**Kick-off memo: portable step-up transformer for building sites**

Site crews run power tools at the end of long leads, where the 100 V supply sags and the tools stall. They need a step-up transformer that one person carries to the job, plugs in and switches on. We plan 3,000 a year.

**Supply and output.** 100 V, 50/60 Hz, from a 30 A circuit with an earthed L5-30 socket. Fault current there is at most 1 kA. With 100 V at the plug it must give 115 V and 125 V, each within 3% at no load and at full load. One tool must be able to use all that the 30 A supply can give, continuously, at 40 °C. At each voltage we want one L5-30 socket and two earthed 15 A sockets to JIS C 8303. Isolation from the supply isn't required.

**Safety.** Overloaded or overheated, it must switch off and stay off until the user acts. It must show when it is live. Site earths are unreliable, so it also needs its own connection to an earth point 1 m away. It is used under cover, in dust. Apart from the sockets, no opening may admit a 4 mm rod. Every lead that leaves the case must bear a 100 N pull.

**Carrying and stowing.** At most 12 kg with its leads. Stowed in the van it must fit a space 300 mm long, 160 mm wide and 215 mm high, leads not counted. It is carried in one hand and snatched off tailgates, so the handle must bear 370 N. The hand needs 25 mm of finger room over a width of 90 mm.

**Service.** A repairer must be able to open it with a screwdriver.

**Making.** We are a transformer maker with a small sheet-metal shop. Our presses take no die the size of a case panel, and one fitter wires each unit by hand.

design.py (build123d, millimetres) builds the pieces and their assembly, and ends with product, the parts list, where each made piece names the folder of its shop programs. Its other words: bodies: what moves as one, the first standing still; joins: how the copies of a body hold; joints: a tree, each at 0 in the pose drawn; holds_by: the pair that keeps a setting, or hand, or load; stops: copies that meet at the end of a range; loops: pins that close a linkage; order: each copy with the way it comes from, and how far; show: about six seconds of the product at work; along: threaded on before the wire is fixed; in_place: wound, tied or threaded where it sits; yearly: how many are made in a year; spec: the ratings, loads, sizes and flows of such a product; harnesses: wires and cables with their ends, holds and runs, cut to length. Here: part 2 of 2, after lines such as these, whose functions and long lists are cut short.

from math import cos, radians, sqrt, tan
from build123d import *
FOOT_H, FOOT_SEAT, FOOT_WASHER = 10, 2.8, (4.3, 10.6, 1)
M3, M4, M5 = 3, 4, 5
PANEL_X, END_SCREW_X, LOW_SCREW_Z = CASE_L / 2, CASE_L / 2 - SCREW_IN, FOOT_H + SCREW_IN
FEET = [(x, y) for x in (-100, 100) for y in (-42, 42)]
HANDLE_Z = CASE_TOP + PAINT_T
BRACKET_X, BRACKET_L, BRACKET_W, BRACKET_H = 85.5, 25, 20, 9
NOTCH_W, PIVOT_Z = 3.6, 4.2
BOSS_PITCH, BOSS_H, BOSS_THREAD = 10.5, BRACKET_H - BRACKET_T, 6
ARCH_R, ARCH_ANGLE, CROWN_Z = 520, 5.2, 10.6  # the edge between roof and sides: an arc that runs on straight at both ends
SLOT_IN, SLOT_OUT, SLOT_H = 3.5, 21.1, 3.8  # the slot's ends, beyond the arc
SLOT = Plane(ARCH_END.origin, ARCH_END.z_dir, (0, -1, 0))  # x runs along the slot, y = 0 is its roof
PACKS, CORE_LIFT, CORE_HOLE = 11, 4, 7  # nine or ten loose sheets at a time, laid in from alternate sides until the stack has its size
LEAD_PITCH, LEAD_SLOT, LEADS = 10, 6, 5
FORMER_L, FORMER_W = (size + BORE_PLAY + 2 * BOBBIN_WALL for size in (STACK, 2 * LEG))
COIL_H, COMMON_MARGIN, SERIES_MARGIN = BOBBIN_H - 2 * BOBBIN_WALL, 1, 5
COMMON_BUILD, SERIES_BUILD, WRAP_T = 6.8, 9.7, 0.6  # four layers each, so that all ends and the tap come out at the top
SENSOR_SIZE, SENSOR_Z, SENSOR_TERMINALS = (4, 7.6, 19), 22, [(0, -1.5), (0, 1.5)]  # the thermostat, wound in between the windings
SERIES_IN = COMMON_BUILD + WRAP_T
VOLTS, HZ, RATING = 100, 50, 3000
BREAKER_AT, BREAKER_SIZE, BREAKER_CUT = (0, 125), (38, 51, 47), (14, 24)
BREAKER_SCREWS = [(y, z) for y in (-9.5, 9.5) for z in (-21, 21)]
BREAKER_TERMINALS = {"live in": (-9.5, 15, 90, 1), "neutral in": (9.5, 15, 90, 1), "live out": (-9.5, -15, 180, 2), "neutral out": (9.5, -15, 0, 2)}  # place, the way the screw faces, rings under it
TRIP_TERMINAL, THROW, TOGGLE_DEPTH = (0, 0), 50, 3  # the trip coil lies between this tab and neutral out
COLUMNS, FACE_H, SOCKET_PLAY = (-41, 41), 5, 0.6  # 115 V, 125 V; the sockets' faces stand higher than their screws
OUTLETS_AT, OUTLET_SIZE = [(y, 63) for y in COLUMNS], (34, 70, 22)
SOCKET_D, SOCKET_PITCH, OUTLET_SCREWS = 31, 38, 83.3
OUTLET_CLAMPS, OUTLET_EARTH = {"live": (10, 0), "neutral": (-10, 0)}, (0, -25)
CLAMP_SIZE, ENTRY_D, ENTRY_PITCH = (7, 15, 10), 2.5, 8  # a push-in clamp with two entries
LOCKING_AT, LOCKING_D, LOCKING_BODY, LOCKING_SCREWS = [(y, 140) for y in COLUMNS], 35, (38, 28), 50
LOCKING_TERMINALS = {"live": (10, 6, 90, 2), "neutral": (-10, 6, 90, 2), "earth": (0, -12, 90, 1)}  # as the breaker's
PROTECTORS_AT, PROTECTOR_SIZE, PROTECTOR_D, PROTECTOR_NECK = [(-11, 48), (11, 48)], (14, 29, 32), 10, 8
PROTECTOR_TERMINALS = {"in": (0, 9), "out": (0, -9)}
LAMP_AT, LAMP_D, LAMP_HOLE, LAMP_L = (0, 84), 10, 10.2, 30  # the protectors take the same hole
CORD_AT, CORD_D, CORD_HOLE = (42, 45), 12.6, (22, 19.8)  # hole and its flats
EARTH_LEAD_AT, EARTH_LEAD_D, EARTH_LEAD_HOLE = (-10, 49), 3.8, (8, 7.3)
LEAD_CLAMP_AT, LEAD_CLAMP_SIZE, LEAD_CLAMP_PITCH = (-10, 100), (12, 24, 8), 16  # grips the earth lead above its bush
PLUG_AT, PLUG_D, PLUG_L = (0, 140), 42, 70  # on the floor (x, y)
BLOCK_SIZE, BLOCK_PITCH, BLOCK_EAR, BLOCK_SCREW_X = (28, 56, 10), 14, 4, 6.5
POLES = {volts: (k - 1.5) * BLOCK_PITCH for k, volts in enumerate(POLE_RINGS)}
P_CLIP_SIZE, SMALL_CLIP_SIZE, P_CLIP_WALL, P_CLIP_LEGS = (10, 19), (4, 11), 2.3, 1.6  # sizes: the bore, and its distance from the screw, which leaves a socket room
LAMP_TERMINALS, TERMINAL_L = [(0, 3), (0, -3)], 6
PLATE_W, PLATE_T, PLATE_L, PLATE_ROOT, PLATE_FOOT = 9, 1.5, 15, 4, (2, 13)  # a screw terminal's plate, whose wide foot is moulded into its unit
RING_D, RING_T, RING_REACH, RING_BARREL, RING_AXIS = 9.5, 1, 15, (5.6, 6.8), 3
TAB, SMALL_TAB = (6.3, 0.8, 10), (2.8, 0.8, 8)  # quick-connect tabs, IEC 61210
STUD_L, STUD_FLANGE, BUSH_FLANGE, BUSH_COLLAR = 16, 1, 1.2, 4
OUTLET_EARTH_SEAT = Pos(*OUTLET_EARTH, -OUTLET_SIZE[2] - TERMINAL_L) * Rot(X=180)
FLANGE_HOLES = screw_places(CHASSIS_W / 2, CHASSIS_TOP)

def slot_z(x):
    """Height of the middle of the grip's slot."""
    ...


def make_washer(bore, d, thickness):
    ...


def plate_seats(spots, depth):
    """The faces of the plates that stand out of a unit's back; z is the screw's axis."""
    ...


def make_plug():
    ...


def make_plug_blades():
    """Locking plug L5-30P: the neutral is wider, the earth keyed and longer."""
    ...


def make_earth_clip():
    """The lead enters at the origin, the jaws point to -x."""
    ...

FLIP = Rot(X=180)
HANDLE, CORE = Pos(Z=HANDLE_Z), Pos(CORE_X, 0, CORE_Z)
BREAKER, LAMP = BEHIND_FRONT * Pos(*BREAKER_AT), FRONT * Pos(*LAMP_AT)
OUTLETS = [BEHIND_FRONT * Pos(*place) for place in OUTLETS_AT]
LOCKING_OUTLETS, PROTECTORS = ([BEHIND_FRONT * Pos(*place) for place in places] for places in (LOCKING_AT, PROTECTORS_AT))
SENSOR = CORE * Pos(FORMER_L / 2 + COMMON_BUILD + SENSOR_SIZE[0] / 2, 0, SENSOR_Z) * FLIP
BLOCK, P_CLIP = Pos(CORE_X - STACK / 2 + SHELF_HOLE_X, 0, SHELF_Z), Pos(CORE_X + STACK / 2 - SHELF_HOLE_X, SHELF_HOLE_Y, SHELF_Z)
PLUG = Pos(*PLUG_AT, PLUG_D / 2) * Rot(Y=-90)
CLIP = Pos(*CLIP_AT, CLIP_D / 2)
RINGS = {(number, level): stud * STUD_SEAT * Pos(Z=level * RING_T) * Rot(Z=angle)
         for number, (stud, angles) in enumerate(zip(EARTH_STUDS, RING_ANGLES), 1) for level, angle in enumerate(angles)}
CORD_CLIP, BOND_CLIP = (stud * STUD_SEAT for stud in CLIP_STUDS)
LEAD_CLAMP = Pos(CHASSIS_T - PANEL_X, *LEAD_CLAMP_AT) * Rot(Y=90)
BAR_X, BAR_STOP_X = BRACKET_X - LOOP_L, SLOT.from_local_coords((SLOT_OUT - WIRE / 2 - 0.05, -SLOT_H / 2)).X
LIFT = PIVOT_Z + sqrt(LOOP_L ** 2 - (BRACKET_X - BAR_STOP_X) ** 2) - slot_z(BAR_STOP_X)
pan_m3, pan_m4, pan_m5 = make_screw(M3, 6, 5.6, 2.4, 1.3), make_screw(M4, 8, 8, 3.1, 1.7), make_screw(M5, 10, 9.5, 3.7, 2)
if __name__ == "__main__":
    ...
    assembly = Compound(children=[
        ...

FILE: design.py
        *[Pos(x, y, FOOT_H - FOOT_SEAT) * make_washer(*FOOT_WASHER) for x, y in FEET],  # Foot washer
        *[Pos(x, y, FOOT_H - FOOT_SEAT) * FLIP * pan_m4 for x, y in FEET],  # Foot screw
        PLUG * make_plug(),  # Mains plug-1
        PLUG * make_plug_blades(),  # Plug blades-1
        CLIP * make_earth_clip(),  # Earth clip-1
    ])


def made(folder, material, finish):
    return {"folder": folder, "material": material, "finish": finish}


def bought(name, material, finish, grams, threads=()):
    return {"bought": name, "material": material, "finish": finish, "grams": grams, "threads": list(threads)}


def thread(male, d, pitch, z0, z1, x=0, y=0):
    return {"male": male, "d": d, "pitch": pitch, "from": [x, y, z0], "to": [x, y, z1]}


def copies(name, count, first=1, step=1):
    return [f"{name}-{k}" for k in range(first, count + 1, step)]


def put(names, way, travel):
    return {"put": names, "from": way, "travel": travel}


def nuts(first, last, way):
    return [put(copies(name, last, first), way, 20) for name in ("Spring washer", "Nut")]


def clinched(name, place):
    """A clinch nut comes down into the chassis, and is pressed outward into its flange."""
    return {"put": [name], "path": [-10 * place.z_axis.direction, X * -place.position.X, 170 * Z]}


def hooked(name, turn):
    """A loop goes on sideways, its gap over the grip's end, and is then turned square in the eye."""
    eye = Plane(HANDLE * Rot(Z=turn) * SLOT.location)
    way = lambda *v: eye.from_local_coords(v) - eye.origin
    return {"put": [name], "turn": {"at": eye.from_local_coords((23.5, -SLOT_H / 2, -5.9)), "axis": way(-0.05, 1, 0.01), "angle": 90}, "path": [way(-6.5, -0.45, 0), way(0, 0, 40)]}


# Wiring
X, Y, Z = Vector(1, 0, 0), Vector(0, 1, 0), Vector(0, 0, 1)
MAIN, MEDIUM, BRANCH, THIN = (f"{mm2} mm2 105 C" for mm2 in (5.5, 3.5, 2, 1.25))  # stranded, in heat-resistant PVC
HOT = "1.25 mm2 PTFE"  # inside the coil
COLOURS = {0: "white", 100: "black", 115: "yellow", 125: "blue"}
AMPS = {volts: round(RATING / volts) for volts in (100, 115, 125)}
COMMON_AMPS, BRANCH_AMPS, TRIP_AMPS, LAMP_AMPS = AMPS[100] - AMPS[125], 15, 0.5, 0.001
FAN = 0.3  # two rings under one screw spread by this slope, so that their barrels lie side by side
LOOM_X = 59  # the outlets' looms stand clear of the coil, and leave a driver its way to the breaker's lower screws
EMPTY, MOUNTED = "Plain washer-11", "Mounting nut-4"  # wired before, or after, the transformer goes in


def ring(on, seat, out, level=0):
    """A crimped and sleeved ring on that seat, with one wire; at level 1 it lies on another."""
    return {"on": on, "by": "ring M4", "at": (seat * Pos(Z=level * RING_T)).position, "out": Vector(out).normalized(), "row": seat.z_axis.direction}


def on_stud(number, level=0):
    """The lower (0) or upper (1) ring on that earth stud."""
    place, name = RINGS[number, level], f"Earth ring terminal-{list(RINGS).index((number, level)) + 1}"
    return {"on": f"Earth stud-{number}", "drawn": name, "by": "ring M5", "after": name,
            "at": (place * Pos(RING_REACH, 0, RING_AXIS)).position, "out": place.x_axis.direction, "row": place.z_axis.direction}


def on_block(volts, side, fan=0, level=0):
    """Under a pole's rear (-1) or front (1) screw."""
    return ring("Block terminals-1", BLOCK * Pos(side * BLOCK_SCREW_X, POLES[volts], BLOCK_SIZE[2] + PLATE_T), (side, fan * FAN, 0), level)


def on_breaker(name, out, level=0):
    return ring("Breaker terminals-1", BREAKER * plate_seats(BREAKER_TERMINALS, BREAKER_SIZE[2])[name], out, level)


def on_locking(k, name, fan=0, level=0):
    return ring(f"Locking outlet terminals-{k + 1}", LOCKING_OUTLETS[k] * plate_seats(LOCKING_TERMINALS, LOCKING_BODY[1])[name], (-1, fan * FAN, 0), level)


def in_duplex(k, name, entry=-1):
    """A pin ferrule in a clamp's lower (-1) or upper (1) entry."""
    return {"on": f"Outlet terminals-{k + 1}", "by": "ferrule", "at": (OUTLETS[k] * Pos(*OUTLET_CLAMPS[name], -OUTLET_SIZE[2]) * Pos(Y=entry * ENTRY_PITCH / 2)).position, "out": -X}


def on_tab(on, place, spot, depth, size):
    """A fully insulated receptacle; the small ones have the red barrel, for 0.5 to 1.5 mm2."""
    return {"on": on, "by": f"spade {size[0]}", "at": (place * Pos(*spot, -depth - size[2] / 2)).position, "out": -X, "row": Y, **({"mm2": 1.5} if size == SMALL_TAB else {})}


def lead(on, place, out):
    return {"on": on, "by": "lead", "at": place.position, "out": out}


def in_clip(name, place, d, reach):
    return {"by": name, "at": (place * Pos(0, reach, d / 2 + P_CLIP_WALL)).position, "along": place.x_axis.direction, "after": name}


def in_bush(name, place):
    return {"by": name, "at": (-PANEL_X, *place), "along": X}


def tied(start, end):
    """The breakouts at both ends of a straight stretch, bound with glass-cloth tape and heat-stabilised ties (105 C)."""
    return {name: {"at": at, "along": (Vector(end) - Vector(start)).normalized()} for name, at in (("join", start), ("part", end))}


def wire(net, start, end, kind, *amps):
    return [net, f"{start}.1", f"{end}.1", kind, *amps]


def outlet_loom(k, volts, link):
    """From a 30 A outlet on to its duplex outlet, the live through the 15 A protector and a link of that length. Each outlet has its own earth wire."""
    y, s, colour = COLUMNS[k], 2 * k - 1, COLOURS[volts]
    return {
        "name": f"{volts} V outlets", "after": EMPTY,
        "ends": {"lock L": {**on_locking(k, "live", -1), "after": MOUNTED}, "lock N": {**on_locking(k, "neutral", 1), "after": MOUNTED}, "lock E": on_locking(k, "earth"),
                 "duplex L": in_duplex(k, "live"), "duplex N": in_duplex(k, "neutral"), "duplex E": ring(f"Outlet terminals-{k + 1}", OUTLETS[k] * OUTLET_EARTH_SEAT, (0, -s, -1)),
                 "stud a": on_stud(k + 2), "stud b": on_stud(k + 2, 1),
                 **{f"prot {name}": on_tab(f"Protector terminals-{k + 1}", PROTECTORS[k], spot, PROTECTOR_SIZE[2], TAB) for name, spot in PROTECTOR_TERMINALS.items()}},
        "holds": tied((LOOM_X, y, 112), (LOOM_X, y, 84)),
        "runs": [["lock L", 47, "join"], ["lock N", 47, "join"], ["lock E", 30, "join"], {"via": ["join", 28, "part"], "cover": "ties"},
                 ["part", 51, "prot in"], ["part", 48, "duplex N"], ["part", 79, (LOOM_X, y, 40), "stud a"],
                 ["prot out", link, (63, s * 22, 42), "duplex L"], ["duplex E", 37, "stud b"]],
        "wires": [wire(f"{volts}V", "lock L", "prot in", f"{MEDIUM} {colour}", BRANCH_AMPS), wire(f"{volts}V 15A", "prot out", "duplex L", f"{BRANCH} {colour}", BRANCH_AMPS),
                  wire("0V", "lock N", "duplex N", f"{BRANCH} white", BRANCH_AMPS),
                  wire("PE", "stud a", "lock E", f"{MAIN} green-yellow"), wire("PE", "stud b", "duplex E", f"{MEDIUM} green-yellow")]}


lamp_leads = {
    "name": "Lamp", "after": EMPTY,
    "ends": {"breaker L": {**on_breaker("live out", (-1, 0, -1.5), 1), "after": MOUNTED}, "duplex N": in_duplex(1, "neutral", 1),
             **{name: on_tab("Lamp terminals-1", LAMP, spot, LAMP_L, SMALL_TAB) for name, spot in zip(("lamp L", "lamp N"), LAMP_TERMINALS)}},
    "runs": [["breaker L", 37, (57, -7, 92), "lamp L"], ["lamp N", 60, (66, 12, 78), (78, 28, 69), "duplex N"]],
    "wires": [wire("100V", "breaker L", "lamp L", f"{THIN} black", LAMP_AMPS), wire("0V", "lamp N", "duplex N", f"{THIN} white", LAMP_AMPS)]}

# The windings' own conductors rise through the bobbin's slots in glass sleeves. They are stripped, crimped and soldered into rings, the strip into R8-4 (to 10.5 mm2)
SERIES, COMMON = ("Series winding-1", SERIES_MARGIN, 9, {"mm2": 10.5}), ("Common winding-1", COMMON_MARGIN, 1.8, {})
TAILS = {"tap": (SERIES, SERIES_IN + SERIES_BUILD / 2, 115, AMPS[115], 0, 68),  # slot by slot: winding, build, pole, amps, fan, length
         "series start": (SERIES, SERIES_IN + 3, 100, AMPS[115], -1, 68),
         "common end": (COMMON, COMMON_BUILD - 2, 100, COMMON_AMPS, 1, 62),
         "common start": (COMMON, 3, 0, COMMON_AMPS, 0, 62),
         "series end": (SERIES, SERIES_IN + SERIES_BUILD - 3, 125, AMPS[125], 0, 68)}
winding_ends = {"name": "Winding ends", "after": "Shelf screw-2", "ends": {}, "runs": [], "wires": []}
for slot, (tail, ((winding, margin, mm2, barrel), build, pole, load, fan, length)) in enumerate(TAILS.items()):
    winding_ends["ends"][tail] = lead(winding, CORE * Pos(-FORMER_L / 2 - build, (slot - LEADS // 2) * LEAD_PITCH, COIL_H / 2 - margin), Z)
    winding_ends["ends"][f"{tail} ring"] = {**on_block(pole, -1, fan, level=max(fan, 0)), **barrel}
    winding_ends["runs"].append({"via": [tail, length, f"{tail} ring"], "cover": f"{COLOURS[pole]} sleeve"})
    winding_ends["wires"].append(wire(f"{pole}V", tail, f"{tail} ring", f"{mm2} mm2 enamelled brown", load))

thermostat_leads = {  # when the coil is too hot, the thermostat puts 100 V on the breaker's trip coil
    "name": "Thermostat", "after": "Thermostat-1",
    "ends": {**{name: lead("Thermostat terminals-1", SENSOR * Pos(*spot, -TERMINAL_L), Z) for name, spot in zip(("out", "in"), SENSOR_TERMINALS)},
             "block 100": {**on_block(100, 1, -1.5, 1), "after": MOUNTED}, "trip": {**on_tab("Breaker terminals-1", BREAKER, TRIP_TERMINAL, BREAKER_SIZE[2], SMALL_TAB), "after": MOUNTED}},
    "runs": [["in", 82, (30, -9, 132), (20, -13, 149), "block 100"], ["out", 41, "trip"]],
    "wires": [wire("100V", "in", "block 100", f"{HOT} red", TRIP_AMPS), wire("TRIP", "out", "trip", f"{HOT} red", TRIP_AMPS)]}

supply = {
    "name": "Supply", "after": MOUNTED,
    "ends": {"breaker L": on_breaker("live out", (-1, 0, 0.4)), "breaker N": on_breaker("neutral out", (-1, 0, 0.4)), "block 100": on_block(100, 1), "block 0": on_block(0, 1, 1)},
    "holds": tied((27, 0, 146), (36, 0, 134)),
    "runs": [["block 100", 34, "join"], ["block 0", 36, "join"], {"via": ["join", 15, "part"], "cover": "ties"}, ["part", 34, "breaker L"], ["part", 34, "breaker N"]],
    "wires": [wire("100V", "breaker L", "block 100", f"{MAIN} black", AMPS[100]), wire("0V", "breaker N", "block 0", f"{MAIN} white", AMPS[100])]}

feeds = {
    "name": "Outlet feeds", "after": MOUNTED,
    "ends": {"block 115": on_block(115, 1), "block 0": on_block(0, 1, -1, 1), "115 L": on_locking(0, "live", 1, 1), "115 N": on_locking(0, "neutral", -1, 1),
             "block 125": on_block(125, 1), "breaker N": on_breaker("neutral out", (-1, 0, 1.5), 1), "125 L": on_locking(1, "live", 1, 1), "125 N": on_locking(1, "neutral", -1, 1)},
    "holds": tied((26, -22, 158), (41, -30, 158)),
    "runs": [["block 115", 32, "join"], ["block 0", 45, (11, -8, 162), "join"], {"via": ["join", 17, "part"], "cover": "ties"}, ["part", 39, "115 L"], ["part", 48, "115 N"],
             ["block 125", 93, (30, 36, 158), "125 L"], ["breaker N", 46, "125 N"]],
    "wires": [wire("115V", "block 115", "115 L", f"{MAIN} yellow", AMPS[115]), wire("0V", "block 0", "115 N", f"{MAIN} white", AMPS[115]),
              wire("125V", "block 125", "125 L", f"{MAIN} blue", AMPS[125]), wire("0V", "breaker N", "125 N", f"{MAIN} white", AMPS[125])]}

CORES = [("L", "1", "black", AMPS[100], "breaker L"), ("N", "2", "white", AMPS[100], "breaker N"), ("PE", "3", "green-yellow", 0, "stud")]
mains_cord = {  # live and neutral cross the transformer in a glass sleeve; the earth core is slack, and pulls off last
    "name": "Mains cord", "after": "Cord bush-1",
    "ends": {"plug": {"on": "Mains plug-1", "by": "mould", "at": (PLUG * Pos(Z=PLUG_L)).position, "out": -X}, "jacket": {"by": "strip", "at": (-79, CORD_AT[0], 60), "along": (X + Z).normalized()},
             "breaker L": on_breaker("live in", (-1, 0.5, 0)), "breaker N": on_breaker("neutral in", -X), "stud": on_stud(1)},
    "holds": {"bush": in_bush("Cord bush-1", CORD_AT), "rear clip": in_clip("P-clip-2", CORD_CLIP, *P_CLIP_SIZE),
              "top clip": in_clip("P-clip-1", P_CLIP, *P_CLIP_SIZE), "part": {"at": (37, 32, 145), "along": (0.3, -1, 0)}},
    "runs": [["plug", 205, (-130, 134, 18), (-165, 90, 28), "bush", 47, "jacket"],
             {"via": ["jacket", 79, "rear clip", 138, (-88, 50, 146), "top clip", 44, "part"], "cover": "grey sleeve"},
             ["part", 45, "breaker L"], ["part", 34, "breaker N"], ["jacket", 120, (-76, 22, 70), (-85, -6, 36), "stud"]],
    "cables": [{"kind": "3x5.5 105 C cable", "d": CORD_D, "from": "plug", "to": "jacket", "cores": [[net, pin, pin, colour, amps] for net, pin, colour, amps, _ in CORES]}],
    "wires": [[net, f"jacket.{pin}", f"{end}.1", f"{MAIN} {colour}", amps] for net, pin, colour, amps, end in CORES]}

earth_lead = {
    "name": "Earth lead", "after": "Earth lead bush-1",
    "ends": {"clip": lead("Earth clip-1", CLIP, X), "stud": {**on_stud(4), "fitted_in_place": True}},  # the ring doesn't pass the bush's hole, and is crimped on inside
    "holds": {"bush": in_bush("Earth lead bush-1", EARTH_LEAD_AT), "clamp": in_clip("Lead clamp-1", LEAD_CLAMP, EARTH_LEAD_D, 0)},
    "runs": [["clip", 162, (-240, 38, 3.5), (-217, 33, 9), (-190, 20, 20), (-167, 5, 33), (-146, -7, 45), "bush"],
             ["bush", 66, (-104, -10, 62), (-105, -10, 82), "clamp", 42, (-111, -11, 120), "stud"]],  # slack behind the clamp
    "cables": [{"kind": "1x3.5 cable", "d": EARTH_LEAD_D, "from": "clip", "to": "stud", "cores": [["PE", "1", "1", "black", 0]]}]}

cover_bond = {  # it hangs in a loop, which lets the cover lift right off
    "name": "Cover bond", "after": "Earth lead bush-1",
    "ends": {"chassis": on_stud(4, 1), "cover": on_stud(5)},
    "holds": {"clip": in_clip("Small P-clip-1", BOND_CLIP, *SMALL_CLIP_SIZE)},
    "runs": [["chassis", 23, "clip", 275, (-112, -40, 54), (-94, -40, 33), (-76, -41, 56), (-72, -43, 145), "cover"]],
    "wires": [wire("PE", "chassis", "cover", f"{MEDIUM} flex green-yellow")]}

BREAKER_NAME = "circuit breaker with toggle switch, 2-pole, 30 A 125 V, 1.5 kA, inrush delay, shunt trip 100 V, M4 screw terminals"
OUTLET_NAME, LOCKING_NAME = "duplex socket outlet JIS C 8303, earthed, 2 x 15 A 125 V, push-in terminals", "locking socket outlet L5-30R, earthed, 30 A 125 V, M4 screw terminals"
PROTECTOR_NAME, BLOCK_NAME = "thermal circuit breaker, push to reset, 15 A 125 V, M10 neck, tabs 6.3", "barrier terminal block, 4 poles, M4 screws, 40 A 250 V, 150 C"
LAMP_NAME, SENSOR_NAME = "panel indicator lamp 10 mm, neon, 100 V AC 0.1 W, red, tabs 2.8", "sealed bimetal winding thermostat, sleeved, closes at 130 C, 2 A 125 V, with PTFE leads 1.25 mm2"
PLUG_NAME, FOOT_NAME = "locking mains plug L5-30P, 30 A 125 V, on 2 m cord 3 x 5.5 mm2, heat-resistant PVC, rated 105 C", "screw-on rubber foot with steel washer, 20 across, 10 high, M4"
WELD_STUD = bought("weld stud M5 x 16, ISO 13918 PT, steel 4.8, copper plated", "mild steel S235", "copper plated steel", 2.1, [thread(True, M5, 0.8, 2, STUD_L)])

product = {
    "name": "Portable step-up transformer, 3 kVA",
    "yearly": 3000,
    "pieces": {
        "Chassis": made("chassis", "steel DC01", "#2b2c2e paint"),
        "Cover": made("cover", "steel DC01", "#e6e5de paint"),
        "Grip": made("grip", "PA6-GF30", "#303133 plastic"),
        "Grip strap": made("grip_strap", "steel DC01", "nickel"),
        "Handle loop": made("handle_loop", "cold-heading steel C10C", "nickel"),
        "Handle bracket": made("handle_bracket", "steel DC01", "nickel"),
        "Handle bearer": made("handle_bearer", "steel DC01", "#e6e5de paint"),
        "Bobbin": made("bobbin", "PA6-GF30 V0", "black plastic"),
        "Common winding": made("common_winding", "copper winding", "copper"),
        "Barrier": made("barrier", "insulation winding", "#26332a plastic"),
        "Series winding": made("series_winding", "copper winding", "copper"),
        "Outer wrap": made("outer_wrap", "insulation winding", "#26332a plastic"),
        "E lamination pack": made("e_pack", "electrical steel M400-50A", "steel"),
        "I lamination pack": made("i_pack", "electrical steel M400-50A", "steel"),
        "Core frame": made("core_frame", "steel DC01", "zinc steel"),
        "Clinch nut": {"bought": "CLINCH M4"},
        "Cover screw": bought("truss head screw M4 x 8, cross recess, JIS B 1111", "steel", "nickel", 1.4, [thread(True, M4, 0.7, 0, -8)]),
        "Weld boss": bought("weld stud with inside thread M4, 6 x 8, ISO 13918 IT, steel 4.8", "mild steel S235", "nickel", 1.3, [thread(False, M4, 0.7, BOSS_H, BOSS_H - BOSS_THREAD)]),
        "Toothed washer": bought("toothed lock washer M4, DIN 6798 A", "zinc steel", "zinc steel", 0.2),  # earths the handle through the bearer, which is welded to the cover
        "Handle screw": {"bought": "ISO7045 M4x8"},
        "Core bolt": {"bought": "ISO4017 M5x70"},
        "Bolt sleeve": bought("insulating sleeve for M5, 6.8 x 5.2, 53 long", "phenolic laminate", "brown plastic", 1.1),
        "Insulating bush": bought("insulating shoulder washer M5, collar 6.8 x 4, flange 12 x 1.2", "phenolic laminate", "brown plastic", 0.2),
        "Plain washer": {"bought": "ISO7089 M5"},
        "Spring washer": bought("spring lock washer M5, DIN 127 B", "zinc steel", "zinc steel", 0.4),
        "Nut": {"bought": "ISO4032 M5"},
        "Mounting stud": WELD_STUD,
        "Mounting washer": bought("toothed contact lock washer M5, 5.1 x 12 x 1.1, NF E 25-511 M", "spring steel", "zinc steel", 0.8),  # keeps the nut on the stud's full thread; bites through the varnish and earths the core
        "Mounting nut": bought("flange nut M5, smooth, class 8, zinc plated, DIN 6923", "steel, class 8", "zinc steel", 2.1, [thread(False, M5, 0.8, 0, 5)]),
        "Thermostat": bought(SENSOR_NAME, "steel", "white plastic", 2),
        "Thermostat terminals": bought(SENSOR_NAME, "brass", "tin", 0.2),
        "Terminal block": bought(BLOCK_NAME, "phenolic", "black plastic", 32),
        "Block terminals": bought(BLOCK_NAME, "brass", "nickel", 24),
        "P-clip": bought("cushioned cable clamp, steel with silicone lining, bore 10, long legs, one M5 screw", "zinc steel", "zinc steel", 7.4),
        "Small P-clip": bought("cushioned cable clamp, steel with silicone lining, bore 4, one M5 screw", "zinc steel", "zinc steel", 4.4),
        "Clip stud": WELD_STUD,
        "Shelf screw": {"bought": "ISO7045 M5x10"},
        "Breaker": bought(BREAKER_NAME, "phenolic", "black plastic", 120, [thread(False, M3, 0.5, 0, -7, *spot) for spot in BREAKER_SCREWS]),
        "Breaker toggle": bought(BREAKER_NAME, "pa66", "white plastic", 4),
        "Breaker terminals": bought(BREAKER_NAME, "brass", "brass", 10),
        "Breaker screw": {"bought": "ISO7045 M3x6"},
        "Outlet": bought(OUTLET_NAME, "urea resin", "#e8e2d0 plastic", 65, [thread(False, M4, 0.7, 0, -4, 0, s * OUTLET_SCREWS / 2) for s in (-1, 1)]),
        "Outlet terminals": bought(OUTLET_NAME, "brass", "brass", 6),
        "Locking outlet": bought(LOCKING_NAME, "phenolic", "black plastic", 60, [thread(False, M4, 0.7, 0, -4, 0, s * LOCKING_SCREWS / 2) for s in (-1, 1)]),
        "Locking outlet terminals": bought(LOCKING_NAME, "brass", "brass", 8),
        "Outlet screw": {"bought": "ISO7045 M4x8"},
        "Outlet protector": bought(PROTECTOR_NAME, "phenolic", "black plastic", 16, [thread(True, PROTECTOR_D, 0.75, 0, PROTECTOR_NECK)]),
        "Protector terminals": bought(PROTECTOR_NAME, "brass", "tin", 0.8),
        "Protector nut": bought(PROTECTOR_NAME, "brass", "nickel", 1.2, [thread(False, PROTECTOR_D, 0.75, 0, 2)]),
        "Pilot lamp": bought(LAMP_NAME, "pc", "red plastic", 3, [thread(True, LAMP_D, 0.75, 0, -LAMP_L)]),
        "Lamp terminals": bought(LAMP_NAME, "brass", "tin", 0.2),
        "Lamp nut": bought(LAMP_NAME, "brass", "nickel", 1.2, [thread(False, LAMP_D, 0.75, 0, 2)]),
        "Cord bush": bought("strain relief bushing, hole 22 x 19.8, round cord 12.6", "pa6", "black plastic", 5),
        "Earth lead bush": bought("strain relief bushing, hole 8 x 7.3, round cord 3.8", "pa6", "black plastic", 0.5),
        "Lead clamp": bought("cord clamp for a 3.8 mm lead, 100 N, two ribbed steel jaws that close to 3 mm, two M4 threads", "zinc steel", "zinc steel", 15,
                             [thread(False, M4, 0.7, P_CLIP_WALL, LEAD_CLAMP_SIZE[2], 0, s * LEAD_CLAMP_PITCH / 2) for s in (-1, 1)]),
        "Lead clamp screw": {"bought": "ISO7045 M4x8"},
        "Warning label": bought("self-adhesive label, printed: WARNING. No grinder unless it is rated for the socket's voltage. Left 115 V, right 125 V", "pc", "#f5c400 plastic", 0.3),
        "Earth stud": WELD_STUD,
        "Earth ring terminal": bought("bare crimp lug JIS C 2805 R5.5-5, for 2.63 to 6.64 mm2", "copper, tinned", "tin", 1.5),
        "Foot": bought(FOOT_NAME, "rubber", "black rubber", 2.8),
        "Foot washer": bought(FOOT_NAME, "zinc steel", "zinc steel", 0.6),
        "Foot screw": {"bought": "ISO7045 M4x8"},
        "Mains plug": bought(PLUG_NAME, "pvc", "black plastic", 80),
        "Plug blades": bought(PLUG_NAME, "brass", "brass", 10),
        "Earth clip": bought("earth lead 3.5 mm2, 1.5 m, with sprung earth clip 50 mm, 30 A", "steel", "nickel", 6),
    },
    "bodies": {"frame": ["Chassis-1"], "grip": ["Grip-1", "Grip strap-1"], "rear loop": ["Handle loop-1"], "front loop": ["Handle loop-2"], "toggle": ["Breaker toggle-1"]},
    "joins": [
        ["Grip-1", "Grip strap-1", "overmould"],
        *[[f"Weld boss-{k + 1}", f"Handle bracket-{k // 2 + 1}", "weld"] for k in range(4)],  # capacitor discharge, as are the studs
        *[[stud, "Chassis-1", "weld"] for stud in copies("Earth stud", 4) + copies("Mounting stud", 4) + copies("Clip stud", 2)], ["Earth stud-5", "Cover-1", "weld"],
        *[[bearer, "Cover-1", "weld"] for bearer in copies("Handle bearer", 2)],  # four spots each, before the paint
        *[[nut, "Chassis-1", "press"] for nut in copies("Clinch nut", 10)],
        ["Common winding-1", "Bobbin-1", "glue"], ["Barrier-1", "Common winding-1", "glue"], ["Series winding-1", "Barrier-1", "glue"],  # baked varnish
        ["Outer wrap-1", "Series winding-1", "glue"], ["Thermostat-1", "Common winding-1", "glue"], ["Bobbin-1", "E lamination pack-1", "glue"],
        ["Cord bush-1", "Chassis-1", "snap"], ["Earth lead bush-1", "Chassis-1", "snap"], ["Warning label-1", "Chassis-1", "glue"],
    ],

    "joints": [
        {"name": "lift", "type": "slide", "on": "frame", "moves": "grip", "at": [0, 0, HANDLE_Z + CROWN_Z], "axis": Z, "range": [0, LIFT], "holds_by": "hand"},  # it hangs on the loops alone and can also sway lengthwise
        *[{"name": name, "type": "hinge", "on": "frame", "moves": name, "at": [s * BRACKET_X, 0, HANDLE_Z + PIVOT_Z], "axis": s * Y} for name, s in (("rear loop", -1), ("front loop", 1))],
        {"name": "breaker", "type": "hinge", "on": "frame", "moves": "toggle", "at": (BREAKER * Pos(Z=-TOGGLE_DEPTH)).position, "axis": -Y, "range": [0, THROW],
         "holds_by": ["Breaker toggle-1", "Breaker-1"]},
    ],
    "loops": [{"type": "slot", "between": ["grip", name], "at": [s * BAR_X, 0, HANDLE_Z + slot_z(BAR_X)], "axis": Y, "along": [s, 0, -tan(radians(ARCH_ANGLE))]}
              for name, s in (("rear loop", -1), ("front loop", 1))],
    "stops": [{"joint": "lift", "at": 0, "between": ["Grip-1", "Cover-1"]}, {"joint": "lift", "at": LIFT, "between": ["Grip strap-1", "Handle loop-1"]}],
    "harnesses": [outlet_loom(0, 115, 62), outlet_loom(1, 125, 74), lamp_leads, winding_ends, thermostat_leads, supply, feeds, mains_cord, earth_lead, cover_bond],
    "order": [
        {"put": ["Chassis-1"]}, put(copies("Earth stud", 3) + copies("Mounting stud", 4), Z, 20), put(["Earth stud-4", *copies("Clip stud", 2)], X, 20),
        *map(clinched, copies("Clinch nut", 10), FLANGE_HOLES),
        *[put([f"Foot-{k}", f"Foot washer-{k}"], -Z, 20) for k in range(1, 5)], put(copies("Foot screw", 4), -Z, 20),
        put(["Breaker-1", "Breaker toggle-1", "Breaker terminals-1"], -X, 30), put(copies("Breaker screw", 4), X, 20),
        *[put([f"{name}-{k}", f"{name} terminals-{k}"], -X, 30) for name in ("Outlet", "Locking outlet") for k in (1, 2)], put(copies("Outlet screw", 8), X, 20),
        *[{"put": [f"Outlet protector-{k}", f"Protector terminals-{k}"], "path": [-100 * X, 150 * Z]} for k in (1, 2)], put(copies("Protector nut", 2), X, 20),
        put(["Pilot lamp-1", "Lamp terminals-1"], X, 50), put(["Lamp nut-1"], -X, 50), put(["Warning label-1"], X, 20),
        put(copies("Plain washer", 11, 9), Z, 20),  # the outlets' looms and the lamp's leads go in while the chassis is empty
        *[put(copies("Earth ring terminal", 5, first, 2), Z, 20) for first in (2, 3)], *nuts(6, 7, Z),
        {"group": "transformer", "steps": [
            {"put": ["Bobbin-1"]}, {"put": ["Common winding-1"], "in_place": "wound"}, put(["Thermostat-1", "Thermostat terminals-1"], X, 30),
            *[{"put": [name], "in_place": "wound"} for name in ("Barrier-1", "Series winding-1", "Outer wrap-1")],
            put(copies("E lamination pack", PACKS, 1, 2), -Z, 100), put(copies("E lamination pack", PACKS, 2, 2), Z, 100),
            put(copies("I lamination pack", PACKS, 1, 2), Z, 40), put(copies("I lamination pack", PACKS, 2, 2), -Z, 40),
            put(["Core frame-1"], -X, 60), put(["Core frame-2"], X, 60),
            put(copies("Bolt sleeve", 4), -X, 60), put(copies("Plain washer", 4), -X, 20), put(copies("Core bolt", 4), -X, 80),
            put(copies("Insulating bush", 4), X, 20), put(copies("Plain washer", 8, 5), X, 20), *nuts(1, 4, X),
            put(["Terminal block-1", "Block terminals-1"], Z, 20), put(copies("Shelf screw", 2), Z, 20)]},  # after the varnish
        {"put": ["@transformer"], "path": [20 * Z, -12 * X, 160 * Z]},  # it comes down clear of the looms, and moves forward over its studs
        put(copies("Mounting washer", 4), Z, 20), put(copies("Mounting nut", 4), Z, 20),  # the block is now wired to the panel
        put(["Mains plug-1", "Plug blades-1"], Z, 60), put(["Earth clip-1"], Z, 30), put(["Plain washer-12", *copies("Plain washer", 15, 14)], X, 20),
        put(["Cord bush-1", "Earth lead bush-1"], -X, 30),  # closed round their cords, which come with plug and clip
        put(["Earth ring terminal-1"], Z, 20), *nuts(5, 5, Z), put(["P-clip-1"], Z, 20), put(["Shelf screw-3"], Z, 20),
        put(["Earth ring terminal-6"], X, 20), put(["Earth ring terminal-7"], X, 20), *nuts(8, 8, X), put(["P-clip-2", "Small P-clip-1"], X, 20), *nuts(10, 11, X),
        put(["Lead clamp-1"], X, 20), put(copies("Lead clamp screw", 2), -X, 20),
        {"group": "handle", "steps": [{"put": ["Grip strap-1"]}, put(["Grip-1"], Z, 30), hooked("Handle loop-1", 180), hooked("Handle loop-2", 0)]},
        *[{"group": f"bracket {k}", "steps": [{"put": [f"Handle bracket-{k}"]}, put(copies("Weld boss", 2 * k, 2 * k - 1), -Z, 20)]} for k in (1, 2)],
        {"group": "lid", "steps": [
            {"put": ["Cover-1"]}, put(copies("Handle bearer", 2), -Z, 20), put(["Earth stud-5"], -Z, 20),
            put(["@handle"], Z, 30), put(["@bracket 1"], Z, 30), put(["@bracket 2"], Z, 30), put(copies("Toothed washer", 4), -Z, 20), put(copies("Handle screw", 4), -Z, 20),
            put(["Plain washer-13"], -Z, 20), put(["Earth ring terminal-8"], -Z, 20), *nuts(9, 9, -Z)]},  # the bond, with the cover standing beside the chassis
        put(["@lid"], Z, 190),
        put(copies("Cover screw", 4), -Y, 20), put(copies("Cover screw", 8, 5), Y, 20), put(copies("Cover screw", 10, 9), Z, 20),
    ],
    "show": [{"move": {"breaker": THROW}, "seconds": 0.8}, {"light": True, "seconds": 1.5}, {"move": {"breaker": 0}, "seconds": 0.7}, {"light": False, "seconds": 0.3},
             {"move": {"lift": LIFT}, "seconds": 1.5}, {"move": {"lift": 0}, "seconds": 1.2}],
    "spec": {"volts": VOLTS, "amps": RATING / VOLTS, "hz": HZ, "watts": RATING, "watts_lost": 47, "ka": 1.5, "cooling": "AN", "ip": 20, "grams": 9400,
             "loads": [{"on": "Grip-1", "newtons": 370, "way": Z}],  # four times the weight
             "mates": [["E lamination pack-1", "EI core 133"], ["Bobbin-1", "EI bobbin 133"]]},
}
